Hi, our university and clinical research customers keep asking for a large vertical gel electrophoresis tank, for separating proteins and nucleic acids. It should run one to four slab gels at a time, with at least 20 samples a gel. They already own the glass, so it has to fit: 200 x 200 x 4 mm plates, plain and notched (notch 160 wide, 22 deep), with spacers 20 mm wide and 0.75 to 2 mm thick. They also want to cast the gels with the same kit, without tape or grease, and to do it all in gloves with no tools.

A hard run is 350 V DC at 35 mA for five hours, from their own supply through shrouded 4 mm leads. Opening the tank must cut both poles before a finger can reach liquid, and it has to pass IEC 61010-1. Keep the buffer within 5 K of the tap or chiller water, which comes at up to 1 bar through hose of 9 to 10 mm bore. Buffer is dear, so 6 L at most. It lives at 4 to 45 °C and gets washed in mild detergent, never autoclaved. Bench space is 420 mm wide over the hose connections, 180 deep, and 320 high with the leads on. The heaviest thing they lift out to load gels shouldn't pass 3 kg with two gels in it.

We expect to sell 1,500 a year, and a complete set should cost us no more than 220 euro, tooling apart. We're an ordinary lab-ware maker: lathes, mills, presses for plastics, sheet-metal and welding benches, a laser and printers. Outside we can get castings, extrusions, rubber, glass, springs, plating and bent tube or wire.

---

**What a five-hour run asks for**

The heat is 350 V x 0.035 A = 12 W. Over five hours that is 220 kJ, which would warm 5.3 L of buffer by about 10 K if none escaped. The 5 K limit therefore needs active cooling. A single gel's stack is 8.75 to 10 mm thick, and a double one (three plates, two gels) 13.5 to 16 mm. The clamping must cover both.

**Two glass faces, one live chamber**

1. *Layout.* An open U-shaped core stands between two glass sandwiches, which close its faces and form the inner buffer chamber. Buffer reaches each gel over the plate's notch, and the gels' lower ends open into the outer tank. The alternative is a separate chamber for each sandwich. It adds a second 28 mm chamber to a 160 mm lid: 188 mm, over the 180 allowed, with about 0.6 L more buffer. A 10 mm dummy plate closes one face for single-gel runs.

2. *Levels.* The plates stand 22 mm above the bench, so the notch edge is at 200 and the plain plate's top at 222. The fill line at 209 puts the whole gel below the outer buffer, which cools it evenly.

3. *Tank.* It is clear acrylic with 4 mm walls. Panels recessed 9 mm front and back and 4 mm at the ends save about 0.5 L. A tank bonded from sheet needs no mould, but every one needs hand bonding and a leak test. At 1,500 a year and 220 euro a set, moulding wins.

**Closing on glass of any thickness**

4. *Wedges.* Four bars, each with six 25° ramps, press the plates' edges over the spacers. One M8 screw drives each bar down, and 1 mm down gives 0.47 mm toward the glass. Direct thumbscrews would load the glass at points and need several along each edge. Spring clips would change force over the 7 mm range of stacks. A 15° ramp would open only 2.1 mm over the 8 mm lift, against 3.7, and would jam: at friction 0.2 a wedge frees itself only above about 23°.

5. *Range.* The standard bar has 11.8 mm of passage past the gasket lip for stacks up to 10. A thinner bar has 16.8 mm for stacks up to 16. Both use the same pins and screws.

6. *Cheeks.* Glass-filled PBT cheeks carry the ramps. Front and back wedges pull against each other through the cheek, so its nylon screws are spared that load. At 0.6 N m, the hardest turn expected, each wedge pushes with about 450 N. The 4 mm band across the core then sees 450 x 18 / (155 x 4²/6) = 20 MPa, low for this material.

7. *Seal.* A silicone U with a thin lip folds over by 1 mm until the glass lies on the core. At an estimated 0.2 N/mm, its 520 mm take about 100 N, so most of the clamping reaches hard plastic and the gel keeps its thickness.

**Current that stops with the lid**

8. *Contacts.* Two 4 mm plugs stand on the core's ears, and the leads' sockets screw into the lid. The pins enter the sockets by 18 mm and the lid's skirt is 21 mm deep, so in a level lift both poles part while the skirt still overlaps the rim. Two posts behind the middle key the lid. Angled sockets keep the leads at 284; straight ones would add about 24 of boot and 20 for the cable's bend, over 320. On short posts, a lid lifted at one end would keep the other pole in with the liquid open, so closed sleeves on the lid run on posts 58 mm tall. When the last pin parts, 37 mm of post is still in its sleeve, and 0.9 mm of play tilts the lid by 0.9/37 = 0.024. The skirt's far end, 263 mm from that pin, is then 18 + 263 x 0.024 - 21 = 3.3 mm above the rim, too little for a 12 mm test finger. The skirt's coil slots are the weak spot: 11.5 mm wide and flared to 12.1, they open above the tube as the lid rises. About 42 N at one end tips the full tank, so each post takes up to 42 x 150 / 2 = 3.2 N m. That is about 135 MPa in the neck of an M8 stud; an M5 would see about 580. The posts are steel, as acetal ones would bend and widen the gap to about 12 mm. The sleeves' closed tops keep hands off the steel while the tank is live. From below, a finger could touch the studs' ends through their open holes, so 2 mm of silicone sealant, not in the model yet, is to cover them.

9. *Hold-down.* The loaded insert weighs 25 N dry but only 10 to 13 N in buffer, less than the plugs' estimated grip of 17 N. Without a catch it would rise with the lid. Forked tongues on the core snap under the tank's end flanges and add about 20 N. One tongue is wider, so the insert goes in one way round only.

10. *Electrodes.* Platinum wire of 0.3 mm is laced along both faces of the core's baffle and keel, so both gels see the same field. About 1.04 m x 0.071 mm² x 21.4 g/cm³ is 1.6 g. A 0.5 wire would take 2.8 times that, which the cost aim rules out. A PTFE sleeve covers the anode's feed through the outer buffer.

**Cold water next to 350 V**

11. *Coil.* A 10 x 1 PVC tube winds over the floor and leaves over the rim at opposite corners, with no hole below the buffer. Bare metal conducts heat better, but would join the live buffer to the tap; a coating protects only until it is scratched. About 1.0 m is submerged: 12 x ln(10/8) / (2π x 0.16 x 1.0) = 2.7 K across the wall. The ends leave sideways, because the depth limit leaves only 10 mm beyond the lid at front and back.

**Casting without tape**

12. *Base.* The loaded insert is set on a soft 8 mm silicone mat, and two hand cams pull it down by up to 2 mm, a quarter of the mat's thickness. Their levers come to rest 16° past dead centre, where the mat's rebound holds them. A separate casting frame would need a second set of clamps.

13. *Combs.* Combs and spacers are cut from the same 1 mm PVC sheet, so the comb slips between the plates with only the glue line as play. 24 teeth at 6.5 mm pitch make 154 mm, inside the 160 mm gel.

**Making it**

- Moulded: tank and lid (acrylic); core (PC, for springy tongues); cheeks (PBT-GF30); wedges, screws, clips, cams and release tool (acetal); base and comb spines (ABS). They need draft and even walls, so thick pieces are cored. One cheek serves both ends and one wedge all four corners, which saves tools.
- Turned from rod: posts (316 stainless steel) and wedge pins (acetal).
- Pressed silicone: gaskets. Die-cut: mat and spacers. Routed: combs. Laser-cut: dummy plate. Cut from float glass: plates. Bent hot on one radius: coil.
- Bought: plugs, nuts, washers, platinum wire, sleeving, nylon screws, leads.

**Putting it together**

1. Screw the posts into the tank, fill the 2 mm of hole left under each stud with neutral silicone sealant, and lower the coil.
2. Press the gaskets into the core. Fix the plugs, lace the wires, and clamp each wire's eye between metal faces.
3. Lay the wedges in the cheeks, add their pins, then screw cheeks and rest clips to the core.
4. Bond the spacers to the plain plates. With the wedges raised, lower the glass; fit and tighten the wedge screws.
5. Lower the insert, then the lid.
6. Lay the mat in the base, push in the cams, and bond the spines to the combs.

**Check against the brief**

- One to four gels, 0.75 to 2 mm: met for the clamping. The tightest case, two 2 mm gels a side, has 0.7 mm to slide in; three plates 0.2 mm over size take 0.6 of it, and the soft lip yields 1 mm more. The set holds two 1 mm combs, so four gels or other thicknesses need more combs and spacers.
- Their glass and hose: met for size. The cheeks leave 204 mm for the 200 mm plates, and the coil's plain 10 mm ends take the hose with a clip, which the model still lacks and which must close by hand. At 1 bar the tube's wall sees 0.1 x 8 / 2 = 0.4 MPa, against about 50 for PVC.
- 20 samples a gel: met, 24.
- Casting without tape or grease: to be tested. The base bows, so the plates sink an estimated 0.6 mm into the mat in the middle and 1.4 at the ends. Lightly clamped glass may slide up a few tenths.
- Gloves, no tools: loading, clamping and casting need no tool; the plates are pried apart afterwards with the release tool in the kit, so the buyer must be asked whether that is allowed. The grip in gloves isn't shown: 0.6 N m puts 50 N on each edge of a screw's 12 mm tab, which must be widened if it slips in a trial. A dry wedge may stick and need about 17 N on its pin.
- Both poles cut first: met along the skirt's edge for a level lift, by the 18 and 21 mm above, and for a lid lifted at one end, by the gap of 3.3 mm against the finger's 12; missed at the coil slots, whose 12.1 mm must be narrowed or shielded from inside. The sleeves may make a lid pulled at one end stick, and the acrylic round sleeves and studs must then bear the 3.2 N m without giving more than the 8.7 mm left, so both are to be tested, as is IEC 61010-1.
- Buffer within 5 K: to be tested; 2.7 K in the wall plus the water films.
- 6 L of buffer: about 5.3 L, to be confirmed by filling.
- 4 to 45 °C and detergent: to be tested. Alcohol crazes acrylic, so the instructions rule it out.
- 420 x 180 x 320: met, 370 x 160 x 315 over the lid's sleeves.
- 3 kg lifted: met with the inner chamber drained, about 2.6 kg, of which 1.5 is glass; missed with the 0.6 L of buffer that a run leaves in it, which makes 3.2 kg. The instructions therefore have the wedge screws loosened by four turns before the insert is lifted: 4 x 1.25 x 0.47 = 2.3 mm frees the glass from the lip's 1 mm, so that this buffer runs into the tank as the insert rises. A wedge that sticks would keep it in, so that is to be tested; if one does, the core needs a drain. The barbs raise the first millimetre's pull to an estimated 45 N.
- 220 euro: not costed; the parts must be priced before moulds are ordered. Moulding, shared cheeks and wedges, and thin platinum serve it.

design.py (build123d, millimetres) builds the pieces and their assembly, and ends with product, the parts list, where each made piece names the folder of its shop programs. Its other words: bodies: what moves as one, the first standing still; joins: how the copies of a body hold; joints: a tree, each at 0 in the pose drawn; after: joints that move first; holds_by: the pair that keeps a setting, or hand, or load; stops: copies that meet at the end of a range; followers: pushed along until they touch; cables: drawn only; order: each copy with the way it comes from, and how far; show: about six seconds of the product at work; comes_out: pulls right out; beside: lies by the product; in_place: wound, tied or threaded where it sits; limbs: a latch, tab or flap that bends as part of its piece; yearly: how many are made in a year; spec: the ratings, loads, sizes and flows of such a product; turn: leaves its place by turning. Part 1 of 2:

FILE: design.py
"""Vertical gel electrophoresis tank for 200 x 200 plates, with its running insert and casting kit."""
from math import asin, atan2, cos, degrees, hypot, radians, sin, tan
from build123d import *

DRAFT = 0.5
UP = (Align.CENTER, Align.CENTER, Align.MIN)
DOWN = (Align.CENTER, Align.CENTER, Align.MAX)
FOOTED = (Align.CENTER, Align.MIN)

# Tank: width, depth, and the widths of the recessed front and end panels
TANK_FOOT, TANK_RIM = (252, 141, 124, 54), (262, 151, 102, 44)
TANK_H, TANK_WALL = 253, 4
PANEL_DEPTH, END_PANEL_DEPTH, PANEL_FLANK = 9, 4, 5
FLANGE_X, FLANGE_D, FLANGE_H, FLANGE_WALL = 145.5, 148, 18, 3
FILL_X, FILL_Z, FILL_LENGTH, FILL_W, FILL_DEPTH = -71, 209, 21, 1, 0.2
FILL_Y = -(TANK_FOOT[1] + (TANK_RIM[1] - TANK_FOOT[1]) * FILL_Z / TANK_H) / 2
GATE_RECESS, GATE_DEPTH = (50, 32), 0.8
POST_X, POST_Y, POST_D, POST_H, POST_LEAD, POST_TIP, POST_ROUND = 136, 44, 12, 58, 3, 8.5, 1.5
POST_THREAD, POST_PITCH, POST_STUD, POST_RELIEF = 8, 1.25, 12, (6.2, 2)

# Lid
LID_PLAN, LID_TOP_PLAN = (300, 160, 96), (256, 132, 96)
LID_WALL, LID_SKIRT, LID_RISE = 3.5, 21, 8.5
BAY_X, BAY_R = 93, 28
BOSS_D, BOSS_H = 16, 9
HOOD_WALL, HOOD_H = 3, POST_H + 4  # closed sleeves that run on the posts and keep the lid near level
SOCKET_THREAD, SOCKET_PITCH, SOCKET_NOSE = 10, 1, 6  # M10 x 1 for the leads' shrouded sockets

# Cooling coil: plastic tube, which insulates the coolant from the live buffer, for hose of 9 to 10 bore
COIL_D, COIL_WALL, COIL_R, COIL_LEAN = 10, 1, 23, 2.5
COIL_SLOT, COIL_PLAY = 11.5, 1  # slot width, and further room above and below the tube
COIL_LOOP_X, COIL_LOOP_Y, COIL_Y, COIL_END_X, COIL_END_Z = 36, 20, 59, 185, 246

# Gel sandwich: 200 x 200 x 4 plates, 20 x 1 spacers, gel 160 x 178
PLATE, GLASS, SPACER_W, GEL, NOTCH = 200, 4, 20, 1, 22
GEL_W = PLATE - 2 * SPACER_W
BOND = 0.05  # the spacers' glue line; it is the comb's play, as both are cut from one sheet
LEDGE_X, LEDGE_Z = 96, 3  # the plates stand on ledges of the cheeks

# Core; the insert's heights count from its feet
INSERT_Z = 19
CORE_Y, CORE_WALL, CHAMBER_X, CORE_X, NECK_X = 14, 4, 83, 108, 98
BAR_Z, FLOOR_Z, BAFFLE_Z, BAFFLE_T, KEEL_Z = 17, 37, 195, 3, 5
EAR_X, TONGUE_X, EAR_Z, EAR_TOP = 130, 140, 225, 232
FORK_X, FORK_ROOM, FORK_PLAY, CATCH_X = 119, 9, 0.2, 137  # the tongues are forked and snap under the flanges
PRONG_T, BARB, BARB_ANGLE = 1.8, 0.8, 50  # the four barbs hold with about 20 N
FORK_Y = {-1: 6.5, 1: 4.5}  # the anode's tongue is the wider one, so the insert seats one way only
CHANNEL_Y = 8  # the posts and the bottom bar are hollow
CHANNEL_X, ROOF_Z = CHAMBER_X + CORE_WALL, EAR_TOP - CORE_WALL
FIX_THREAD, FIX_CLEAR, FIX_LENGTH, FIX_HEAD, FIX_TAPPED, FIX_CORED = 5, 5.5, 16, 10, 16, 20  # depths
FIX_Z = [35 + 45 * i for i in range(4)]
GASKET_X, GASKET_Z, GASKET_TOP, GASKET_R = 91, 26, 202, 8
GASKET_W, GROOVE_DEPTH, GASKET_GRIP, GASKET_FOOT = 6, 3.5, 0.4, 1.8  # 30 Shore A
LIP_ROOT, LIP_TIP, SQUEEZE, LIP_RAMP = 2, 0.5, 1, 20  # the lip folds over until the glass lies on the core
GLASS_Y = CORE_Y + 2 * GLASS + GEL + BOND

# Electrodes
PLUG_X, PLUG_D, PLUG_PIN, PLUG_COLLAR, PLUG_STUD = 113, 4, 19, 4, 14  # 4 mm banana plug
WIRE_D, LACE_D, CATHODE_Z, ANODE_Z, LACE_X = 0.3, 1.5, 160, 9, (80, -80, 76)
FEED_Y, FEED_Z, SLEEVE_X, SLEEVE_Y = -3, 226, CHANNEL_X + 1, 6.5
WASHER_T, NUT_H, EYE_R = 0.8, 3.2, 2.4  # one nut holds the plug; a second clamps the wire's eye to it through a washer
SEAT_Z = ROOF_Z + (PLUG_X - CHANNEL_X) * tan(radians(DRAFT))
WIRE_Z = SEAT_Z - WASHER_T - NUT_H - WIRE_D / 2
WASHER_Z = (SEAT_Z - WASHER_T, WIRE_Z - WIRE_D / 2 - WASHER_T)

# Cheek and clamp
WAVES, WAVE, RAMP, RAMP_ANGLE, VALLEY_Y = 6, 36, 27, 25, 35.5  # a finger frees a stuck wedge
SLOPE = tan(radians(RAMP_ANGLE))
CHEEK_H, CHEEK_WALL, CHEEK_ROOF, WEB_X, MOUTH_Y = WAVES * WAVE, 4, 9.5, 102, 32.5
COLLAR_D, COLLAR_Z = 13, CHEEK_H + 2.5  # roof and collar give the screw 12 of thread
FACE_X, BAND_X = WEB_X + CHEEK_WALL, CORE_X + CHEEK_WALL
CLAMP_W, CLAMP_WALL, CLAMP_FLOOR, CLAMP_FOOT, TOOTH, ROOT_Y, PLAY = 19.4, 3, 2.5, 6, 18, 31, 0.3
CLAMP_X, CLAMP_TOP = WEB_X - PLAY - CLAMP_W / 2, CHEEK_H - WAVE + TOOTH
LIFT, OVERTRAVEL = 8, CLAMP_FOOT - LEDGE_Z  # without glass the clamp lands on the ledge
THIN_Y = GLASS_Y + GLASS + GEL + BOND  # the thin clamp leaves room for a second gel
LEAD_IN_Y, LEAD_IN = MOUTH_Y - LIFT * SLOPE + 0.5, 30  # a raised clamp's bevel begins behind the cheek's mouth
PIN_Y, PIN_Z, PIN_D, PIN_HEAD, PIN_HEAD_H, PIN_ROUND = 35, 159, 7, 10, 6, 2
PIN_THREAD, PIN_PITCH, PIN_STUD, PIN_RELIEF, PIN_SHANK = 5, 0.8, 10, (3.8, 1.5), CHEEK_WALL + PLAY + 0.1
SLOT_D, SLOT_HOOK, HOOK_DEPTH = PIN_D + 2 * PLAY, (8, 3), 1  # the slot's hook is blind, so the pin can't enter it
PIN_REST = Vector(PIN_Y + LIFT * SLOPE, PIN_Z + LIFT) - Vector(SLOPE, 1).normalized() * PLAY
SCREW_Y, SCREW_D, SCREW_PITCH, SCREW_SHANK, SCREW_H, SCREW_HEAD = 40, 8, 1.25, 27, 39, 16
SCREW_POINT, SCREW_TIP = 4, 6  # plain, as the mould forms a thread of 2.5 d at most
CLIP_X, CLIP_Z, CLIP_H, CLIP_T, CLIP_Y, CLIP_ROOT, CLIP_SCREW = FACE_X + 0.5, 202, 14, 2.5, 43, 10, 20
NUB_Y, NUB_D, CATCH = 37, 5, 1.2  # the clip's nubs hold the raised clamps

# Casting base and the rest of the kit
BASE_W, BASE_D, BASE_PANEL, BASE_FOOT, BASE_H, BASE_WALL = 304, 124, 78, 8, 25, 3
MAT_W, MAT_D, MAT_T, TRAY_W, TRAY_D = 190, 64, 8, 226, 86.5  # the tray centres the cheeks; the mat is 10 Shore A
HOUSING_X, HOUSING_L, HOUSING_R = 116, 26, 15
RIB_T, RIB_PITCH = 2.4, 20
CAM_Z, CAM_D, CAM_L, CAM_HUB, CAM_LEVER, LEVER_T = 15, 14, 29, 12, 46, 4
CAM_THROW, CAM_NUB, CAM_NUB_L, CAM_HOLE, CAM_PULL = 2, 8, 8, 12, 2  # the pull squeezes the mat by a quarter at most
CAM_REST = degrees(asin((CAM_Z - LEVER_T / 2) / CAM_LEVER))  # the lever ends on the deck both ways; locked, past dead centre
WELLS, WELL_PITCH, WELL_W, WELL_DEPTH, GUIDE_DEPTH, COMB_BACK = 24, 6.5, 4.5, 22, 12, 23
COMB_W, COMB_GAP = (WELLS - 1) * WELL_PITCH + WELL_W, WELL_PITCH - WELL_W
SPINE_L, SPINE_W, SPINE_T = GEL_W - 2, 17, 3
PEG_X, PEG_D = 70, 3  # two pegs locate the spine on the comb
DUMMY_T, DUMMY_R, TOOL_T = 10, 2, 3
LEAD_D, LEAD_HEAD, LEAD_BOOT, LEAD_ARM, LEAD_ARM_Z = 4, 16, 12, 32, 14


def plan(width, depth, panel, end_panel=0, corner=6):
    """A rounded rectangle with a recessed panel in the long sides and in the ends, if they have one."""
    x, y = width / 2, depth / 2
    quarter = [(panel / 2 - PANEL_FLANK, y - PANEL_DEPTH), (panel / 2, y), (x, y)] if panel else [(x, y)]
    if end_panel:
        quarter += [(x, end_panel / 2), (x - END_PANEL_DEPTH, end_panel / 2 - PANEL_FLANK)]
    half = quarter + [(u, -v) for u, v in reversed(quarter)]
    with BuildSketch() as outline:
        Polygon(*reversed(half + [(-u, -v) for u, v in half]), align=None)
        fillet(outline.vertices(), corner)
    return outline.sketch


def tank_form(inset):
    """The tank's outside, or with an inset its inside."""
    with BuildPart() as form:
        for z, sizes in ((0, TANK_FOOT), (TANK_H, TANK_RIM)):
            with BuildSketch(Plane.XY.offset(z)):
                add(plan(*sizes))
                if inset:
                    offset(amount=-inset)
        loft(ruled=True)
        if inset:
            split(bisect_by=Plane.XY.offset(inset))
        fillet(form.edges().group_by(Axis.Z)[0], 1.5 if inset else 3.5)
    return form.part


def coil_slots(z, flare, length=30):
    """Two round-ended slots for the coil's ends; they open upward or, with a negative flare, downward."""
    r = COIL_SLOT / 2
    with BuildPart() as slots:
        with BuildSketch(Plane.YZ.offset(TANK_RIM[0] / 2 - 2 * TANK_WALL)):
            with Locations((COIL_Y, z)):
                Circle(r)
                Polygon((-r, 0), (r, 0), (r + 0.4, flare), (-r - 0.4, flare), align=None)
        slot = extrude(amount=length, dir=(1, 0, 0))
        add(slot.rotate(Axis.Z, 180))
    return slots.part


def tank_room():
    """The inside, with the rim's notches for the coil and the insert's ears and tongues, and the posts' holes."""
    with BuildPart() as room:
        add(tank_form(TANK_WALL))
        add(coil_slots(COIL_END_Z - COIL_PLAY, 12))
        add(coil_slots(COIL_END_Z - 5, 4, 3 * TANK_WALL))  # the tube still bends where it crosses the wall
        with BuildSketch(Plane.XY.offset(INSERT_Z + EAR_Z)):
            Rectangle(2 * CATCH_X, 2 * CORE_Y + 1)
        extrude(amount=15, taper=-3)
        for side, half in FORK_Y.items():  # flared notches close the tongues, whose barbs then catch under the flange
            with BuildSketch(Plane.XY.offset(TANK_H - FLANGE_WALL)), Locations((side * CATCH_X, 0)):
                Rectangle(2 * (TONGUE_X - CATCH_X) + 1, 2 * (half + FORK_PLAY))
            extrude(amount=FLANGE_WALL + 1, taper=-20)
        with Locations((POST_X, POST_Y, TANK_H), (-POST_X, POST_Y, TANK_H)):
            Cylinder((POST_THREAD - POST_PITCH) / 2, POST_STUD + 2, align=DOWN)
    return room.part


def tank_moulding():
    with BuildPart() as tank:
        with BuildSketch(Plane.XY.offset(TANK_H)):
            RectangleRounded(2 * FLANGE_X, FLANGE_D, 3)
        extrude(amount=-FLANGE_H, taper=1)
        with BuildSketch(Plane.XY.offset(TANK_H - FLANGE_H)):
            RectangleRounded(2 * (FLANGE_X - FLANGE_WALL), FLANGE_D - 2 * FLANGE_WALL, 1)
        extrude(amount=FLANGE_H - FLANGE_WALL, taper=1, mode=Mode.SUBTRACT)
        Box(TANK_RIM[0] - 20, LID_PLAN[1], 2 * TANK_H, align=UP, mode=Mode.SUBTRACT)
        with Locations((POST_X, POST_Y, TANK_H), (-POST_X, POST_Y, TANK_H)):
            Cone(7.2, 7.5, POST_STUD + 2, align=DOWN)
        add(tank_form(0))
        add(tank_room(), mode=Mode.SUBTRACT)
        with BuildSketch():  # the sprue is trimmed in this recess
            RectangleRounded(*GATE_RECESS, 2)
        extrude(amount=GATE_DEPTH, taper=30, mode=Mode.SUBTRACT)
    return tank.part


def make_tank():
    with BuildPart() as tank:
        add(tank_moulding())
        with Locations((POST_X, POST_Y, TANK_H), (-POST_X, POST_Y, TANK_H)):
            Hole(POST_THREAD / 2, POST_STUD + 2)
        with BuildSketch(Plane.XZ.offset(-FILL_Y)), Locations((FILL_X, FILL_Z)):  # fill line
            SlotOverall(FILL_LENGTH, FILL_W)
        extrude(amount=FILL_DEPTH, both=True, mode=Mode.SUBTRACT)
    return tank.part


def lid_form(inset):
    """The lid's outside, or with an inset its inside; z = 0 lies on the tank's rim."""
    ledge = LID_WALL - inset
    with BuildPart() as form:
        with BuildSketch(Plane.XY.offset(-LID_SKIRT)):
            add(plan(*LID_PLAN, corner=5))
            if inset:
                offset(amount=-inset)
        extrude(amount=LID_SKIRT + ledge, taper=1)
        fillet(form.edges().group_by(Axis.Z)[-1], 0.5 if inset else 2.5)
        with BuildSketch(Plane.XY.offset(ledge)) as top:
            add(plan(*LID_TOP_PLAN))
            with GridLocations(LID_TOP_PLAN[0], 0, 2, 1):  # terminal bays
                SlotOverall(LID_TOP_PLAN[0] - 2 * BAY_X, 2 * BAY_R, mode=Mode.SUBTRACT)
            fillet([v for v in top.vertices().filter_by_position(Axis.Y, -BAY_R - 1, BAY_R + 1) if abs(v.X) > POST_X - 10], 5)
            if inset:
                offset(amount=-inset)
        extrude(amount=LID_RISE)
        draft([f for f in form.faces() if ledge + 1 < f.center().Z < ledge + LID_RISE - 1], Plane.XY.offset(ledge), 5)
        fillet(form.edges().group_by(Axis.Z)[-1], 1 if inset else 3.5)
    return form.part


def lid_room():
    """The inside, with the slots for the coil and the holes for posts and sockets."""
    with BuildPart() as room:
        add(lid_form(LID_WALL))
        add(coil_slots(COIL_END_Z + COIL_PLAY - TANK_H, -LID_SKIRT))
        with Locations((POST_X, POST_Y), (-POST_X, POST_Y)):
            Cone(POST_D / 2 + 0.5, POST_D / 2 + 0.3, HOOD_H - HOOD_WALL, align=UP)
        with GridLocations(2 * PLUG_X, 0, 2, 1):
            Cone((SOCKET_THREAD - SOCKET_PITCH) / 2, (SOCKET_THREAD - SOCKET_PITCH) / 2 - 0.1, BOSS_H, align=UP)
    return room.part


def lid_moulding():
    with BuildPart() as lid:
        add(lid_form(0))
        with GridLocations(2 * PLUG_X, 0, 2, 1):
            Cone(BOSS_D / 2 + 0.3, BOSS_D / 2, BOSS_H, align=UP)
        with Locations((POST_X, POST_Y), (-POST_X, POST_Y)):
            Cone(POST_D / 2 + HOOD_WALL + 0.8, POST_D / 2 + HOOD_WALL + 0.2, HOOD_H, align=UP)
        fillet(lid.edges().group_by(Axis.Z)[-1], 1.5)
        add(lid_room(), mode=Mode.SUBTRACT)
    return lid.part


def make_lid():
    with BuildPart() as lid:
        add(lid_moulding())
        with GridLocations(2 * PLUG_X, 0, 2, 1):
            Hole(SOCKET_THREAD / 2)
    return lid.part


def stud_outline(thread, lead, length, relief):
    """Half of a threaded stud under z = 0, with its chamfer and relief."""
    r, (relief_d, relief_w) = thread / 2, relief
    return [(0, -length), (r - lead, -length), (r, lead - length), (r, -relief_w), (relief_d / 2, -relief_w), (relief_d / 2, 0)]


def make_post():
    with BuildPart() as post:
        with BuildSketch(Plane.XZ) as half:
            Polygon(*stud_outline(POST_THREAD, 0.6, POST_STUD, POST_RELIEF), (POST_D / 2, 0), (POST_D / 2, POST_H - POST_LEAD),
                    (POST_TIP / 2, POST_H), (0, POST_H), align=None)
            fillet(half.vertices().group_by(Axis.Y)[-1].sort_by(Axis.X)[-1], POST_ROUND)
        revolve(axis=Axis.Z)
    return post.part


def coil_path():
    """The centre line, from the left hose end to the right one: one half, and the same turned about z."""
    floor, lean, run_x = TANK_WALL + COIL_D / 2, radians(COIL_LEAN), COIL_LOOP_X + 3 * COIL_R
    slant = atan2(COIL_LOOP_Y, COIL_LOOP_X) + asin(COIL_R / hypot(COIL_LOOP_X, COIL_LOOP_Y))
    rise, turn_y = Vector(sin(lean), 0, cos(lean)), COIL_Y - COIL_R
    knee = Vector(run_x, COIL_Y, floor) + rise * COIL_R
    neck = knee + rise * ((COIL_END_Z - COIL_R * (1 - sin(lean)) - knee.Z) / cos(lean))
    with BuildLine() as half:
        cross = Line((0, 0, floor), (COIL_LOOP_X - COIL_R * sin(slant), COIL_LOOP_Y + COIL_R * cos(slant), floor))
        loop = TangentArc(cross @ 1, (COIL_LOOP_X + COIL_R, COIL_LOOP_Y, floor), tangent=cross % 1)
        back = Line(loop @ 1, (COIL_LOOP_X + COIL_R, -turn_y, floor))
        turn = TangentArc(back @ 1, (run_x, -turn_y, floor), tangent=back % 1)
        run = Line(turn @ 1, (run_x, turn_y, floor))
        TangentArc(run @ 1, knee, tangent=run % 1)
        Line(knee, neck)
        out = TangentArc(neck, (neck.X + COIL_R * cos(lean), COIL_Y, COIL_END_Z), tangent=rise)
        Line(out @ 1, (COIL_END_X, COIL_Y, COIL_END_Z))
    return Wire([*half.edges(), *[e.rotate(Axis.Z, 180) for e in half.edges()]])


def make_coil():
    with BuildPart() as coil:
        with BuildSketch(Plane((COIL_END_X, COIL_Y, COIL_END_Z), z_dir=(1, 0, 0))):
            Circle(COIL_D / 2)
            Circle(COIL_D / 2 - COIL_WALL, mode=Mode.SUBTRACT)
        sweep(path=coil_path())
    return coil.part


def gasket_groove():
    with BuildSketch() as band:
        for grow, mode in ((GASKET_W / 2, Mode.ADD), (-GASKET_W / 2, Mode.SUBTRACT)):
            with Locations((0, GASKET_Z - grow)):
                RectangleRounded(2 * (GASKET_X + grow), 2 * PLATE, GASKET_R + grow, align=FOOTED, mode=mode)
        Rectangle(2 * PLATE, GASKET_TOP, align=FOOTED, mode=Mode.INTERSECT)
    return band.sketch


def make_gasket():
    """A U whose foot grips in the groove; its thin lip leans the way the glass slides, and runs out at both ends."""
    foot, top = (GASKET_W + GASKET_GRIP) / 2, GASKET_FOOT - GROOVE_DEPTH
    with BuildPart() as gasket:
        with BuildLine() as path:
            FilletPolyline((GASKET_X, GASKET_TOP), (GASKET_X, GASKET_Z), (-GASKET_X, GASKET_Z), (-GASKET_X, GASKET_TOP), radius=GASKET_R)
        with BuildSketch(Plane.XZ.offset(-GASKET_TOP)), Locations((GASKET_X, 0)):
            Polygon((-foot, -GROOVE_DEPTH), (foot, -GROOVE_DEPTH), (foot, top), (LIP_TIP, top), (LIP_TIP, SQUEEZE), (0, SQUEEZE),
                    (LIP_TIP - LIP_ROOT, top), (-foot, top), align=None)
        sweep(path=path.wire())
        split(bisect_by=Plane((0, GASKET_TOP - 1, top), z_dir=(0, -sin(radians(LIP_RAMP)), -cos(radians(LIP_RAMP)))))
    return gasket.part


def side_channel():
    """The hollow of the right post and its ear, and the room in which the tongue springs."""
    with BuildPart() as channel:
        with BuildSketch(Plane.YZ.offset(CHANNEL_X)):
            Rectangle(2 * CHANNEL_Y, ROOF_Z, align=FOOTED)
        extrude(amount=90, taper=-DRAFT)
        with BuildSketch(Plane.YZ.offset(FORK_X)), Locations((0, EAR_Z - 1)):
            Rectangle(2 * FORK_ROOM, EAR_TOP - EAR_Z + 4, align=FOOTED)
        extrude(amount=50, taper=-DRAFT)
    return channel.part


def tongue(half):
    """Two springy prongs at the right ear's end; their barbs hold the insert down while the lid is pulled off its plugs."""
    catch, top, low = TANK_H - FLANGE_WALL - INSERT_Z, EAR_TOP - 0.3, ROOF_Z + 0.6
    crest = catch - BARB / tan(radians(BARB_ANGLE))
    with BuildPart() as prongs:
        with BuildSketch(Plane.YZ.offset(TONGUE_X)):
            Polygon((half - PRONG_T, low), (half, low), (half + BARB, crest - 0.2), (half + BARB, crest), (half, catch),
                    (half, top), (half - PRONG_T, top), align=None)
        extrude(amount=FORK_X - TONGUE_X, taper=-DRAFT)
        mirror(about=Plane.XZ)
    return prongs.part


def feed_hole():
    """The cathode's way from the right post into the inner chamber."""
    with BuildPart() as hole:
        with Locations(Plane.YZ.offset(CHAMBER_X - 1)), Locations((FEED_Y, FEED_Z)):
            Cone(LACE_D / 2, LACE_D / 2 + 0.1, CORE_WALL + 2, align=UP)
    return hole.part


def bottom_channel():
    with BuildPart() as channel:
        with BuildSketch(Plane.YZ):
            with Locations((0, -40)):
                Trapezoid(2 * CHANNEL_Y + 0.6, FLOOR_Z - CORE_WALL + 40, 90 - DRAFT, align=FOOTED)
        extrude(amount=CHANNEL_X, both=True)
    return channel.part


def core_moulding():
    with BuildPart() as core:
        with BuildSketch(Plane.XZ) as frame:
            half = [(CHAMBER_X, BAR_Z), (CHAMBER_X, KEEL_Z), (CORE_X, KEEL_Z), (CORE_X, CHEEK_H - 4), (NECK_X, CHEEK_H - 4),
                    (NECK_X, EAR_Z), (EAR_X, EAR_Z), (EAR_X, EAR_TOP), (CHAMBER_X, EAR_TOP), (CHAMBER_X, FLOOR_Z)]
            Polygon(*half, *[(-x, z) for x, z in reversed(half)], align=None)
            fillet([v for v in frame.vertices() if abs(v.X) == CHAMBER_X and v.Y > 0], 2)
        extrude(amount=CORE_Y, both=True, taper=DRAFT)
        with BuildSketch(Plane.XZ):  # baffle, with the window that levels both halves of the chamber
            with Locations((0, FLOOR_Z - 1)):
                Rectangle(2 * CHAMBER_X + 2, BAFFLE_Z - FLOOR_Z + 1, align=FOOTED)
            with Locations((-64, FLOOR_Z + 7)):
                RectangleRounded(24, 10, 3, mode=Mode.SUBTRACT)
        extrude(amount=BAFFLE_T / 2, both=True)
        add([side_channel(), side_channel().rotate(Axis.Z, 180), bottom_channel(), feed_hole()], mode=Mode.SUBTRACT)
        add([tongue(FORK_Y[1]), tongue(FORK_Y[-1]).rotate(Axis.Z, 180)])
        with BuildSketch(Plane.XY.offset(FLOOR_Z - CORE_WALL)):  # keel
            Rectangle(2 * CHAMBER_X, BAFFLE_T)
        extrude(amount=KEEL_Z + CORE_WALL - FLOOR_Z, taper=DRAFT)
        for side in (1, -1):
            with Locations(*[Plane((side * CORE_X, 0, z), z_dir=(side, 0, 0)) for z in FIX_Z + [CLIP_Z]]):
                Cone(5, 4.7, CORE_X - CHANNEL_X, align=DOWN)
                Cylinder(2.1, FIX_CORED, align=DOWN, mode=Mode.SUBTRACT)
            with BuildSketch(Plane.XZ.offset(side * CORE_Y)):
                add(gasket_groove())
            extrude(amount=-side * GROOVE_DEPTH, mode=Mode.SUBTRACT)
    return core.part


def make_core():
    with BuildPart() as core:
        add(core_moulding())
        with Locations(*[Plane((side * CORE_X, 0, z), z_dir=(side, 0, 0)) for side in (1, -1) for z in FIX_Z + [CLIP_Z]]):
            Hole(FIX_THREAD / 2, FIX_TAPPED)
        with Locations((PLUG_X, 0, EAR_TOP), (-PLUG_X, 0, EAR_TOP)):
            Hole(PLUG_D / 2 + 0.1, CORE_WALL + 1)
        with Locations(Plane.XZ), Locations(*[(x, CATHODE_Z) for x in LACE_X], *[(-x, ANODE_Z) for x in LACE_X]):
            Cylinder(LACE_D / 2, 2 * BAFFLE_T, mode=Mode.SUBTRACT)
    return core.part


def electrode(feed, z):
    """Wire from an eye round the plug's stud, down its feed, and laced along both faces of baffle or keel."""
    near, far, end = LACE_X
    y = BAFFLE_T / 2 + WIRE_D
    with BuildPart() as wire:
        with BuildLine() as path:
            eye = JernArc((PLUG_X, -EYE_R, WIRE_Z), (1, 0, 0), EYE_R, 320)
            FilletPolyline(eye @ 0, (PLUG_X - 6, -EYE_R, WIRE_Z), *feed, (near, -y - 1, z), (near, y, z), (far, y, z), (far, -y, z),
                           (end, -y, z), (end, y + 1, z), (end, y + 1, z + 4), radius=0.6)
        with BuildSketch(Plane(eye @ 1, z_dir=eye % 1)):
            Circle(WIRE_D / 2)
        sweep(path=path.wire())
    return wire.part


def make_cathode():
    x = CHAMBER_X - 1
    return electrode([(CHANNEL_X + 3, FEED_Y, FEED_Z), (x, FEED_Y, FEED_Z), (x, FEED_Y, CATHODE_Z + 4)], CATHODE_Z)


def make_anode():
    return electrode([(SLEEVE_X, -SLEEVE_Y, FEED_Z), (SLEEVE_X, -SLEEVE_Y, ANODE_Z)], ANODE_Z)


def make_sleeve():
    with BuildPart() as sleeve:
        Cylinder(0.6, FEED_Z - ANODE_Z - 2, align=UP)
        Hole(WIRE_D / 2 + 0.05)
    return sleeve.part


def make_plug():
    with BuildPart() as plug:
        with BuildSketch(Plane.XZ):
            r, tip = PLUG_D / 2, PLUG_COLLAR + PLUG_PIN
            Polygon((0, -PLUG_STUD), (r, -PLUG_STUD), (r, PLUG_COLLAR + 3), (r + 0.2, tip - 9), (r, tip - 3), (r, tip - 1),
                    (r - 0.8, tip), (0, tip), align=None)
        revolve(axis=Axis.Z)
        with BuildSketch():
            RegularPolygon(3.5, 6, major_radius=False)
        extrude(amount=PLUG_COLLAR)
    return plug.part


def make_nut():
    with BuildPart() as nut:
        with BuildSketch():
            RegularPolygon(3.5, 6, major_radius=False)
        extrude(amount=NUT_H)
        Hole(PLUG_D / 2)
    return nut.part


def make_washer():
    with BuildPart() as washer:
        Cylinder(4.5, WASHER_T, align=UP)
        Hole(2.15)
    return washer.part


def wave_outline():
    """The cheek's inside, seen from its web: ramps that close in on the glass toward the foot."""
    side = [(VALLEY_Y + dz * SLOPE, i * WAVE + dz) for i in range(WAVES) for dz in (0, RAMP)]
    side[0] = (VALLEY_Y - 10 * SLOPE, -10)
    side[-1] = (VALLEY_Y + (WAVE - CHEEK_WALL) * SLOPE, CHEEK_H - CHEEK_WALL)
    return side


def cheek_form():
    """The cheek's outside, with its raised band, the countersinks and the hooks of the pins' slots."""
    side = wave_outline()
    with BuildPart() as form:
        with BuildSketch(Plane.YZ.offset(CHAMBER_X)) as waves:
            Polygon(*side, *[(-y, z) for y, z in reversed(side)], align=None)
            offset(amount=CHEEK_WALL, kind=Kind.INTERSECTION)
            fillet(waves.vertices(), 4.5)
        extrude(amount=FACE_X - CHAMBER_X, taper=DRAFT)
        fillet(form.edges().group_by(Axis.X)[-1], 2.5)
        with BuildSketch(Plane.YZ.offset(WEB_X)):
            with Locations((0, -10)):
                Rectangle(2 * (CORE_Y + CHEEK_WALL + 0.5), CHEEK_H + 9, align=FOOTED)
        extrude(amount=BAND_X - WEB_X, taper=2)
        fillet(form.edges().group_by(Axis.X)[-1].filter_by(Axis.Z), 3)
        split(bisect_by=Plane((CHAMBER_X, 0, 0), z_dir=(-tan(radians(DRAFT)), 0, 1)))
        with Locations(Plane.YZ.offset(BAND_X)), Locations(*[(0, z) for z in FIX_Z]):
            Cone(FIX_CLEAR / 2, FIX_HEAD / 2, (FIX_HEAD - FIX_CLEAR) / 2, align=DOWN, mode=Mode.SUBTRACT)
        with BuildSketch(Plane.YZ.offset(FACE_X)):
            SlotCenterPoint(PIN_REST - Vector(SLOT_HOOK) * 0.6, PIN_REST - SLOT_HOOK, SLOT_D - 1)
            mirror(about=Plane.YZ)
        extrude(amount=-HOOK_DEPTH, taper=5, mode=Mode.SUBTRACT)
    return form.part


def roof_cores():
    """The screws' core holes in the cheek's roof, and a pocket behind each that keeps the wall even."""
    with BuildPart() as cores:
        with Locations((CLAMP_X, SCREW_Y, COLLAR_Z + 1), (CLAMP_X, -SCREW_Y, COLLAR_Z + 1)):
            Cone(3.2, 3.35, COLLAR_Z + 1 - CHEEK_H + CHEEK_ROOF, align=DOWN)
        with BuildSketch(Plane.XY.offset(CHEEK_H + 1)):
            with Locations((WEB_X - 1, 0)), GridLocations(0, 2 * SCREW_Y, 1, 2):
                RectangleRounded(3.5, 9, 1)
        extrude(amount=1.5 - CHEEK_ROOF, taper=1)
    return cores.part


def cheek_moulding():
    side = wave_outline()
    boss = SCREW_Y + 6
    side += [(boss, CHEEK_H - CHEEK_WALL), (boss, CHEEK_H - CHEEK_ROOF), (MOUTH_Y, CHEEK_H - CHEEK_ROOF), (MOUTH_Y, CHEEK_H + 5)]
    with BuildPart() as cheek:
        add(cheek_form())
        with BuildSketch(Plane.YZ.offset(CHAMBER_X)) as room:
            Polygon(*side, *[(-y, z) for y, z in reversed(side)], align=None)
            fillet(room.vertices(), 0.8)
        extrude(amount=WEB_X - CHAMBER_X, taper=DRAFT, mode=Mode.SUBTRACT)
        with Locations((CHAMBER_X, 0, CHEEK_H - CHEEK_WALL)):  # the bosses stand back from the open side
            Box(5, 2 * boss, CHEEK_ROOF - CHEEK_WALL + 1, align=DOWN, mode=Mode.SUBTRACT)
        with BuildSketch(Plane.YZ.offset(CHAMBER_X)):  # reliefs in the top ramps let the screws' points follow a thin stack
            with Locations((0, CLAMP_TOP - OVERTRAVEL - PLAY)):
                RectangleRounded(2 * (SCREW_Y + PLAY) + SCREW_TIP, SCREW_POINT, 0.5, align=FOOTED)
        extrude(amount=CLAMP_X + SCREW_D / 2 - CHAMBER_X, taper=DRAFT, mode=Mode.SUBTRACT)
        with Locations((CLAMP_X, SCREW_Y, COLLAR_Z), (CLAMP_X, -SCREW_Y, COLLAR_Z)):
            Cone(COLLAR_D / 2 + 0.1, COLLAR_D / 2, CHEEK_WALL, align=DOWN)
        with BuildSketch(Plane.YZ.offset(WEB_X)):  # ledges
            with GridLocations(CORE_Y + VALLEY_Y + 2, 0, 2, 1), Locations((0, LEDGE_Z)):
                Rectangle(VALLEY_Y + 2 - CORE_Y, LEDGE_Z - 0.5, align=(Align.CENTER, Align.MAX))
        extrude(amount=LEDGE_X - WEB_X, taper=DRAFT)
        with BuildSketch(Plane.YZ.offset(WEB_X)):  # the channel that takes the core's post
            Rectangle(2 * (CORE_Y + PLAY), 3 * CHEEK_H)
        extrude(amount=CORE_X - WEB_X, taper=1, mode=Mode.SUBTRACT)
        with BuildSketch(Plane.YZ.offset(WEB_X)):  # slots for the clamps' pins
            end = Vector(PIN_Y, PIN_Z) - Vector(SLOPE, 1) * (OVERTRAVEL + 1)
            SlotCenterPoint((PIN_REST + end) / 2, end, SLOT_D)
            mirror(about=Plane.YZ)
        extrude(amount=CHEEK_WALL, taper=DRAFT, mode=Mode.SUBTRACT)
        with Locations(Plane.YZ.offset(BAND_X)):
            with Locations(*[(0, z) for z in FIX_Z + [CLIP_Z]]):
                Hole(FIX_CLEAR / 2)
            with Locations((NUB_Y, CLIP_Z), (-NUB_Y, CLIP_Z)):
                Hole(NUB_D / 2 + 0.8, BAND_X - WEB_X)
        with BuildSketch(Plane.YZ.offset(CORE_X)):  # the cam's nub pulls on this window's flat sill
            with Locations((0, LEDGE_Z + CAM_Z - CAM_THROW - CAM_NUB / 2 + CAM_PULL)):
                RectangleRounded(CAM_HOLE + 4, CAM_HOLE, CAM_NUB / 2, align=FOOTED)
        extrude(amount=CHEEK_WALL, taper=DRAFT, mode=Mode.SUBTRACT)
        add(roof_cores(), mode=Mode.SUBTRACT)
    return cheek.part


def make_cheek():
    with BuildPart() as cheek:
        add(cheek_moulding())
        with Locations((CLAMP_X, SCREW_Y, COLLAR_Z), (CLAMP_X, -SCREW_Y, COLLAR_Z)):
            Hole(SCREW_D / 2, COLLAR_Z + 1 - CHEEK_H + CHEEK_ROOF)
    return cheek.part


def pin_core():
    with BuildPart() as core:
        with Locations(Plane.YZ), Locations((PIN_Y, PIN_Z, -CLAMP_W / 2)):
            Cone(1.9, 2.45, 3 * CLAMP_W, align=UP)
    return core.part


def lead_in(face, width):
    """The room that a clamp's bevel leaves for the glass to enter."""
    start = CLAMP_TOP - (LEAD_IN_Y - face) / tan(radians(LEAD_IN))
    with BuildPart() as room:
        with BuildSketch(Plane.YZ):
            Polygon((face, start), (LEAD_IN_Y, CLAMP_TOP), (face, CLAMP_TOP + 1), align=None)
        extrude(amount=width / 2, both=True)
    return room.part


def clamp_moulding(face):
    """A wedge bar whose flat face lies so far from the insert's middle."""
    valley = VALLEY_Y - (WEB_X - CHAMBER_X) * tan(radians(DRAFT)) * hypot(1, SLOPE)
    tip, x = valley + TOOTH * SLOPE, CLAMP_W / 2
    teeth = [(valley + CLAMP_FOOT * SLOPE, CLAMP_FOOT)]
    for z in range(0, CHEEK_H - WAVE, WAVE):
        teeth += [(tip, z + TOOTH), (ROOT_Y, z + TOOTH + 2), (ROOT_Y, z + WAVE - (valley - ROOT_Y) / SLOPE)]
    groove, v = CLIP_Z - LIFT, CATCH + 1
    edge = [(x, CLAMP_FOOT), (x, groove - v), (x - CATCH, groove - 1), (x - CATCH, groove + 1), (x, groove + v),
            (x, CLAMP_TOP - CATCH), (x - CATCH, CLAMP_TOP)]
    ribs = [(CLAMP_FOOT, CLAMP_FOOT + CLAMP_WALL)] + [(z + TOOTH - 2, z + TOOTH + 1) for z in range(0, CHEEK_H - 2 * WAVE, WAVE)]
    ribs += [(PIN_Z - PIN_THREAD, PIN_Z + PIN_THREAD), (CLAMP_TOP - 4, CLAMP_TOP)]
    with BuildPart() as clamp:
        with BuildSketch(Plane.YZ):
            Polygon((face, CLAMP_FOOT), *teeth, (tip, CLAMP_TOP), (face, CLAMP_TOP), align=None)
        extrude(amount=x, both=True)
        with BuildSketch(Plane.XZ.offset(-face)):  # sides, with the grooves for the rest clip
            Polygon(*edge, *[(-u, z) for u, z in reversed(edge)], align=None)
        extrude(amount=face - tip, taper=DRAFT, mode=Mode.INTERSECT)
        with BuildSketch(Plane.XZ.offset(-tip)):  # pockets
            for (_, low), (high, _) in zip(ribs, ribs[1:]):
                with Locations((0, low)):
                    RectangleRounded(CLAMP_W - 2 * CLAMP_WALL, high - low, 1, align=FOOTED)
        extrude(amount=tip - face - CLAMP_FLOOR, taper=DRAFT, mode=Mode.SUBTRACT)
        with Locations((0, CLAMP_FLOOR, -1.5)):  # the top pocket's floor follows the bevel
            add(lead_in(face, CLAMP_W - CLAMP_WALL))
        add(lead_in(face, 2 * CLAMP_W), mode=Mode.SUBTRACT)
        for start, height, depth in ((face, 4, face + PIN_THREAD - PIN_Y), (tip, 12, tip - PIN_THREAD - PIN_Y)):
            with BuildSketch(Plane.XZ.offset(-start)), Locations((0, PIN_Z)):  # the pin's boss is cored from both sides
                RectangleRounded(CLAMP_W - 2 * CLAMP_WALL, height, 1)
            extrude(amount=depth, taper=DRAFT, mode=Mode.SUBTRACT)
        add(pin_core(), mode=Mode.SUBTRACT)
    return clamp.part


def make_clamp(face=GLASS_Y):
    with BuildPart() as clamp:
        add(clamp_moulding(face))
        with Locations(Plane.YZ), Locations((PIN_Y, PIN_Z)):
            Hole(PIN_THREAD / 2)
    return clamp.part


def make_thin_clamp():
    return make_clamp(THIN_Y)


def make_pin():
    top = PIN_SHANK + PIN_HEAD_H
    with BuildPart() as pin:
        with BuildSketch(Plane.XZ) as half:
            Polygon(*stud_outline(PIN_THREAD, 0.6, PIN_STUD, PIN_RELIEF), (PIN_D / 2, 0), (PIN_D / 2, PIN_SHANK),
                    (PIN_HEAD / 2, PIN_SHANK), (PIN_HEAD / 2, top), (0, top), align=None)
            fillet(half.vertices().group_by(Axis.Y)[-1].sort_by(Axis.X)[-1], PIN_ROUND)
        revolve(axis=Axis.Z)
    return pin.part


def screw_bore():
    with BuildPart() as bore:
        Cone(1.7, 1.4, SCREW_SHANK, align=UP)
    return bore.part


def make_clamp_screw():
    r, tip, head = SCREW_D / 2, SCREW_TIP / 2, SCREW_HEAD / 2
    with BuildPart() as screw:
        with BuildSketch(Plane.XZ):
            Polygon((0, 0), (tip, 0), (tip, SCREW_POINT - 1), (r, SCREW_POINT), (r, SCREW_SHANK), (head, SCREW_SHANK + 0.5),
                    (head, SCREW_SHANK + 2), (r - 1, SCREW_SHANK + 4.5), (0, SCREW_SHANK + 4.5), align=None)
        revolve(axis=Axis.Z)
        with BuildSketch(Plane.XZ) as tab:
            with Locations((0, SCREW_SHANK + 2)):
                Trapezoid(12, SCREW_H - SCREW_SHANK - 2, 85, align=FOOTED)
            fillet(tab.vertices().group_by(Axis.Y)[-1], 2.5)
        extrude(amount=1.75, both=True, taper=5)
        add(screw_bore(), mode=Mode.SUBTRACT)
    return screw.part


def clip_bridge(grow):
    """The clip's inner or, grown, its outer face: a bridge over the cheek's band."""
    band = CORE_Y + CHEEK_WALL + 1 + grow / 2
    half = [(BAND_X + grow, band), (CLIP_X + grow, band + 6), (CLIP_X + grow, CLIP_Y + 1), (FACE_X, CLIP_Y + 1)]
    with BuildPart() as bridge:
        with BuildSketch():
            Polygon(*half, *[(x, -y) for x, y in reversed(half)], align=None)
        extrude(amount=CLIP_H * 1.5, both=True)
    return bridge.part


def make_clip():
    ball = WEB_X - PLAY - CATCH + 0.2 + NUB_D / 2
    with BuildPart() as clip:
        with BuildSketch(Plane.YZ.offset(CLIP_X)):
            RectangleRounded(2 * CLIP_Y, CLIP_H, 3)
            with Locations((0, -5)):
                Circle(10)
        extrude(amount=10, taper=1)
        add(clip_bridge(CLIP_T), mode=Mode.INTERSECT)
        add(clip_bridge(0), mode=Mode.SUBTRACT)
        with Locations(Plane.YZ.offset(ball)), GridLocations(2 * NUB_Y, 0, 2, 1):
            Cone(NUB_D / 2, NUB_D / 2 + 0.1, CLIP_X - ball, align=UP)
            Sphere(NUB_D / 2, arc_size2=0, align=DOWN)
        with Locations(Plane.YZ.offset(BAND_X + CLIP_T)):
            Hole(FIX_CLEAR / 2)
    return clip.part


def make_cheek_screw():
    r, head, height = FIX_THREAD / 2, 4.6, 2.5  # DIN 963
    with BuildPart() as screw:
        with BuildSketch(Plane.XZ):
            Polygon((0, -FIX_LENGTH), (r, -FIX_LENGTH), (r, -height), (head, head - r - height), (head, 0), (0, 0), align=None)
        revolve(axis=Axis.Z)
        Box(FIX_HEAD, 1.2, 1.2, align=DOWN, mode=Mode.SUBTRACT)
    return screw.part


def make_clip_screw():
    with BuildPart() as screw:
        Cylinder(FIX_HEAD / 2, 3, align=UP)
        fillet(screw.edges().sort_by(Axis.Z)[-1], 1.5)
        Cylinder(FIX_THREAD / 2, CLIP_SCREW, align=DOWN)
        with Locations((0, 0, 3)):
            Box(FIX_HEAD, 1.2, 1.4, align=DOWN, mode=Mode.SUBTRACT)
    return screw.part


def make_plain_plate():
    with BuildPart() as plate:
        with BuildSketch():
            Rectangle(PLATE, PLATE, align=FOOTED)
        extrude(amount=GLASS)
    return plate.part


def make_notched_plate():
    with BuildPart() as plate:
        with BuildSketch():
            Rectangle(PLATE, PLATE, align=FOOTED)
            with Locations((0, PLATE)):
                RectangleRounded(GEL_W, 2 * NOTCH, 4, mode=Mode.SUBTRACT)
        extrude(amount=GLASS)
    return plate.part


def make_spacer():
    with BuildPart() as spacer:
        with BuildSketch():
            Rectangle(SPACER_W, PLATE, align=FOOTED)
        extrude(amount=GEL)
    return spacer.part


def make_dummy_plate():
    with BuildPart() as plate:
        with BuildSketch():
            RectangleRounded(PLATE, PLATE, DUMMY_R)
        extrude(amount=DUMMY_T)
    return plate.part


def make_comb():
    """The long teeth form the wells; the short ones stand above the glass as the grip. Turned over, with its spine on
    the plain plate's top edge, the comb hangs clear of the gel, and a slit over each well guides the pipette."""
    with BuildPart() as comb:
        with BuildSketch():
            with Locations((0, (GUIDE_DEPTH - WELL_DEPTH) / 2)):
                Rectangle(COMB_W, WELL_DEPTH + COMB_BACK + GUIDE_DEPTH)
            for y, depth, count in ((-1, WELL_DEPTH, WELLS - 1), (1, GUIDE_DEPTH, WELLS)):
                with Locations((0, y * (COMB_BACK / 2 + depth))), GridLocations(WELL_PITCH, 0, count, 1):
                    SlotOverall(2 * depth, COMB_GAP, rotation=90, mode=Mode.SUBTRACT)
        extrude(amount=GEL)
        with GridLocations(2 * PEG_X, 0, 2, 1):
            Hole(PEG_D / 2)
    return comb.part


def make_spine():
    """It stiffens the comb, lies on the notch and sets the wells' depth."""
    with BuildPart() as spine:
        with BuildSketch() as strip:
            Rectangle(SPINE_L, SPINE_W)
            fillet(strip.vertices().group_by(Axis.Y)[0], 4)
            fillet(strip.vertices().group_by(Axis.Y)[-1], 10)
        extrude(amount=SPINE_T, taper=2)
        with BuildSketch(Plane.XY.offset(SPINE_T)), GridLocations(0, 6, 1, 2):  # grooves
            SlotOverall(SPINE_L - 2 * SPINE_W, 3)
        extrude(amount=-0.6, taper=5, mode=Mode.SUBTRACT)
        with GridLocations(2 * PEG_X, 0, 2, 1):
            Cylinder(PEG_D / 2 - BOND, GEL - 0.2, align=DOWN)
    return spine.part


def base_form(inset):
    """The casting base's outside, or with an inset its inside."""
    deck, axis = BASE_H - inset, BASE_H + CAM_Z
    with BuildPart() as housing:
        with BuildSketch(Plane.YZ.offset(HOUSING_X)) as arch:
            Polygon((-36, BASE_H - 8), (36, BASE_H - 8), (22, axis + 3), (-22, axis + 3), align=None)
            fillet(arch.vertices().group_by(Axis.Y)[-1], 6)
            with Locations((0, axis)):
                Circle(HOUSING_R)
            if inset:
                offset(amount=-inset)
        extrude(amount=HOUSING_L)
        with BuildSketch(Plane.XY.offset(BASE_H - 8)):
            with Locations((HOUSING_X + HOUSING_L / 2, 0)):
                Rectangle(HOUSING_L - 2 * inset, BASE_D)
        extrude(amount=axis, taper=DRAFT, mode=Mode.INTERSECT)
    with BuildPart() as form:
        with BuildSketch():
            add(plan(BASE_W - 6, BASE_D - 6, 0, BASE_PANEL + 2))
            if inset:
                offset(amount=-inset)
        extrude(amount=deck, taper=4)
        fillet(form.edges().group_by(Axis.Z)[-1], 1 if inset else 2.5)
        with BuildSketch():
            add(plan(BASE_W, BASE_D, 0, BASE_PANEL, corner=8))
            if inset:
                offset(amount=-inset)
        extrude(amount=BASE_FOOT - inset, taper=2)
        for width, depth, drop in ((TRAY_W, TRAY_D, LEDGE_Z + CAM_PULL + 0.5), (MAT_W + 1, MAT_D + 1, MAT_T)):  # two recesses
            with BuildSketch(Plane.XY.offset(deck)):
                RectangleRounded(width + 2 * inset, depth + 2 * inset, 3 + inset)
            extrude(amount=-drop, taper=2, mode=Mode.SUBTRACT)
        add([housing.part, housing.part.rotate(Axis.Z, 180)])
    return form.part


def base_room():
    """The hollow underside, with the ribs that carry the mat's load to the cams."""
    with BuildPart() as room:
        add(base_form(BASE_WALL))
        for grid, sizes in (((0, RIB_PITCH, 1, 4), (2 * HOUSING_X, RIB_T)), ((2 * HOUSING_X / 5, 0, 6, 1), (RIB_T, BASE_D))):
            with BuildSketch(Plane.XY.offset(BASE_H)), GridLocations(*grid):
                Rectangle(*sizes)
            extrude(amount=0.5 - BASE_H, taper=DRAFT, mode=Mode.SUBTRACT)
    return room.part


def base_moulding():
    with BuildPart() as base:
        add(base_form(0))
        add(base_room(), mode=Mode.SUBTRACT)
    return base.part


def make_base():
    with BuildPart() as base:
        add(base_moulding())
        with Locations(Plane.YZ), Locations((0, BASE_H + CAM_Z)):
            Hole(CAM_D / 2)
    return base.part


def make_mat():
    with BuildPart() as mat:
        with BuildSketch():
            RectangleRounded(MAT_W, MAT_D, 3)
        extrude(amount=MAT_T)
    return mat.part


def cam_bore():
    with BuildPart() as bore:
        with BuildSketch(Plane.XY):
            Polygon((3 - CAM_L, 0), (3 - CAM_L, 3.6), (0, 4), (3, 5.8), (CAM_HUB, 6), (CAM_HUB + 30, 6.5), (CAM_HUB + 30, 0), align=None)
        revolve(axis=Axis.X)
        with Locations(Plane.YZ), Locations((0, CAM_THROW, 3 - CAM_L)):
            Cone(1.4, 1.55, CAM_NUB_L, align=DOWN)
    return bore.part


def make_cam():
    """Along x, with the hub's shoulder at the origin; the nub is up and the lever points to -y."""
    with BuildPart() as cam:
        with Locations(Plane.YZ):
            Cylinder(CAM_D / 2 - PLAY / 2, CAM_L, align=DOWN)
            chamfer(cam.edges().sort_by(Axis.X)[0], 0.7)
            Cylinder(CAM_D / 2 + 2, CAM_HUB, align=UP)
            with Locations((0, CAM_THROW, -CAM_L)):
                Cylinder(CAM_NUB / 2, CAM_NUB_L, align=DOWN)
        chamfer(cam.edges().sort_by(Axis.X)[0], 1)
        with BuildSketch(Plane.XZ):
            with Locations((CAM_HUB / 2, 0)):
                RectangleRounded(CAM_HUB - 1, LEVER_T + 0.7, 1.5)
        extrude(amount=CAM_LEVER, taper=DRAFT)
        add(cam_bore(), mode=Mode.SUBTRACT)
    return cam.part


def make_release_tool():
    with BuildPart() as tool:
        with BuildSketch() as blade:
            half = [(-38, 7), (0, 5), (16, 15), (38, 15), (38, 6), (20, 5)]
            Polygon(*reversed(half), *[(x, -y) for x, y in half], align=None)
            fillet(blade.vertices(), 3)
        extrude(amount=TOOL_T, taper=1)
        split(bisect_by=Plane((-38, 0, GEL / 2), z_dir=(0.15, 0, -1)))  # the wedge that enters between the plates
    return tool.part


def make_lead_socket():
    """The lead's shrouded angle socket; its nose screws into the lid."""
    with BuildPart() as socket:
        Cylinder(LEAD_HEAD / 2, 22, align=UP)
        fillet(socket.edges().sort_by(Axis.Z)[-1], 3)
        Cylinder(SOCKET_THREAD / 2, SOCKET_NOSE, align=DOWN)
        with Locations(Plane.YZ), Locations((0, LEAD_ARM_Z)):
            Cone(LEAD_BOOT / 2, 3.5, LEAD_ARM, align=UP)
        with Locations((0, 0, -SOCKET_NOSE)):
            Cylinder(PLUG_D / 2, PLUG_PIN + 1, align=UP, mode=Mode.SUBTRACT)
    return socket.part


def make_lead_plug():
    """The lead's shrouded 4 mm plug for the power supply."""
    with BuildPart() as plug:
        with BuildSketch():
            Polygon((0, 0), (0, 3.5), (12, LEAD_BOOT / 2), (34, LEAD_BOOT / 2), (34, 4), (54, 4), (54, 3.2), (34, 3.2),
                    (34, PLUG_D / 2), (34 + PLUG_PIN, PLUG_D / 2), (34 + PLUG_PIN, 0), align=None)
        revolve(axis=Axis.X)
    return plug.part

INSERT = Pos(0, 0, INSERT_Z)
LEFT, RIGHT = INSERT * Rot(0, 0, 180), INSERT
FACES = [INSERT * Rot(90, 0, 0), INSERT * Rot(0, 0, 180) * Rot(90, 0, 0)]  # front, back
CORNERS = [(-1, -1), (-1, 1), (1, -1), (1, 1)]
OUTWARD = Rot(0, 90, 0)
DUMMY, BASE, COILED = Pos(0, 555), Pos(-54, 282) * Rot(0, 0, 90), Pos(66, 332)  # the rest of the kit lies behind the tank
CAMS = [BASE * Rot(0, 0, turn) * Pos(HOUSING_X + HOUSING_L, 0, BASE_H + CAM_Z) * Rot(CAM_REST, 0, 0) for turn in (180, 0)]
COMBS = [DUMMY * Pos(0, y, DUMMY_T) for y in (-62, 0)]
LOOPS = (46, 30)  # radii of the red and black leads, each coiled in one loop
LEAD_SOCKETS = [COILED * Pos(LEAD_ARM_Z - r, 2.4 * r, LEAD_HEAD / 2) * Rot(0, 0, -90) * Rot(90, 0, 0) for r in LOOPS]
LEAD_PLUGS = [COILED * Pos(r, 50, LEAD_BOOT / 2) * Rot(0, 0, 90) for r in LOOPS]

if __name__ == "__main__":
    post, cheek, clip, gasket, plug = make_post(), make_cheek(), make_clip(), make_gasket(), make_plug()
    clamp, pin, screw, cheek_screw = make_clamp(), make_pin(), make_clamp_screw(), make_cheek_screw()
    thin_clamp, comb = make_thin_clamp(), make_comb()
    assembly = Compound(children=[
        Location() * make_tank(),  # Tank-1
        *[Pos(x, POST_Y, TANK_H) * post for x in (-POST_X, POST_X)],  # Post
        Location() * make_coil(),  # Cooling coil-1
        Pos(0, 0, TANK_H) * make_lid(),  # Lid-1
        INSERT * make_core(),  # Core-1
        *[face * Pos(0, 0, CORE_Y) * gasket for face in FACES],  # Gasket
        *[end * Pos(PLUG_X, 0, EAR_TOP) * plug for end in (LEFT, RIGHT)],  # Plug
        *[end * Pos(PLUG_X, 0, z) * make_washer() for z in WASHER_Z for end in (LEFT, RIGHT)],  # Washer
        *[end * Pos(PLUG_X, 0, z - NUT_H) * make_nut() for z in WASHER_Z for end in (LEFT, RIGHT)],  # Nut
        LEFT * make_anode(),  # Anode-1
        LEFT * Pos(SLEEVE_X, -SLEEVE_Y, ANODE_Z + 1) * make_sleeve(),  # Sleeve-1
        RIGHT * make_cathode(),  # Cathode-1
        *[end * cheek for end in (LEFT, RIGHT)],  # Cheek
        *[end * Pos(BAND_X, 0, z) * OUTWARD * cheek_screw for end in (LEFT, RIGHT) for z in FIX_Z],  # Cheek screw
        LEFT * Pos(0, 0, CLIP_Z) * clip,  # Red clip-1
        RIGHT * Pos(0, 0, CLIP_Z) * clip,  # Black clip-1
        *[end * Pos(BAND_X + CLIP_T, 0, CLIP_Z) * OUTWARD * make_clip_screw() for end in (LEFT, RIGHT)],  # Clip screw
        *[INSERT * Pos(x * CLAMP_X, 0) * Rot(0, 0, 90 - 90 * y) * clamp for x, y in CORNERS],  # Clamp
        *[INSERT * Pos(x * (WEB_X - PLAY), y * PIN_Y, PIN_Z) * Rot(0, 90 * x, 0) * pin for x, y in CORNERS],  # Pin
        *[INSERT * Pos(-CLAMP_X, y * SCREW_Y, CLAMP_TOP) * screw for y in (-1, 1)],  # Red screw
        *[INSERT * Pos(CLAMP_X, y * SCREW_Y, CLAMP_TOP) * Rot(0, 0, 90) * screw for y in (-1, 1)],  # Black screw
        *[face * Pos(0, LEDGE_Z, CORE_Y) * make_notched_plate() for face in FACES],  # Notched plate
        *[face * Pos(x * (PLATE - SPACER_W) / 2, LEDGE_Z, CORE_Y + GLASS) * make_spacer() for face in FACES for x in (-1, 1)],  # Spacer
        *[face * Pos(0, LEDGE_Z, GLASS_Y - GLASS) * make_plain_plate() for face in FACES],  # Plain plate
        BASE * make_base(),  # Casting base-1
        BASE * Pos(0, 0, BASE_H - MAT_T) * make_mat(),  # Mat-1
        *[place * make_cam() for place in CAMS],  # Cam
        *[Pos(26 + 25 * i, 282, -THIN_Y) * Rot(90, 0, 0) * thin_clamp for i in range(4)],  # Thin clamp
        DUMMY * make_dummy_plate(),  # Dummy plate-1
        *[place * comb for place in COMBS],  # Comb
        *[place * Pos(0, 0, GEL) * make_spine() for place in COMBS],  # Spine
        DUMMY * Pos(0, 55, DUMMY_T) * make_release_tool(),  # Release tool-1
        LEAD_SOCKETS[0] * make_lead_socket(),  # Red lead socket-1
        LEAD_SOCKETS[1] * make_lead_socket(),  # Black lead socket-1
        LEAD_PLUGS[0] * make_lead_plug(),  # Red lead plug-1
        LEAD_PLUGS[1] * make_lead_plug(),  # Black lead plug-1
    ])


def made(folder, material, finish, **more):
    return {"folder": folder, "material": material, "finish": finish, **more}


def bought(name, material, finish, **more):
    return {"bought": name, "material": material, "finish": finish, **more}


def thread(male, d, pitch, start, end):
    return {"male": male, "d": d, "pitch": pitch, "from": start, "to": end}


def copies(name, count):
    return [f"{name}-{n}" for n in range(1, count + 1)]


def lifts(name, on, travel, **more):
    return {"name": name, "type": "slide", "on": on, "moves": name, "at": [0, 0, TANK_H], "axis": Z, "range": [0, travel], **more}


def put(names, way, travel):
    return {"put": names, "from": way, "travel": travel}


def cheek_steps(n, side):
    pair, out = (2 * n - 1, 2 * n), [side, 0, 0]
    return [{"group": f"cheek {n}", "steps": [{"put": [f"Cheek-{n}"]}, put([f"Clamp-{i}" for i in pair], [-side, 0, 0], 30),
                                              put([f"Pin-{i}" for i in pair], out, 20)]},
            put([f"@cheek {n}"], out, 60), put(copies("Cheek screw", 4 * n)[-4:], out, 25),
            put([CLIPS[side]], out, 20), put([f"Clip screw-{n}"], out, 25)]


def plate_steps(n, side):
    return [{"group": f"plate {n}", "steps": [{"put": [f"Plain plate-{n}"]}, put(copies("Spacer", 2 * n)[-2:], [0, -side, 0], 10)]},
            put([f"Notched plate-{n}"], Z, 240), put([f"@plate {n}"], Z, 240)]


def unclamped(face):
    return {f"{joint} {n}": value for n in (face, face + 2) for joint, value in (("screw", TURNS), ("clamp", STROKE))}


def clip_arm(side):
    """A box round one arm of the rest clip."""
    low, high = sorted((side * CLIP_ROOT, side * (CLIP_Y + 2)))
    return [[CHAMBER_X, low, -2 * CLIP_H], [EAR_X, high, CLIP_H]]
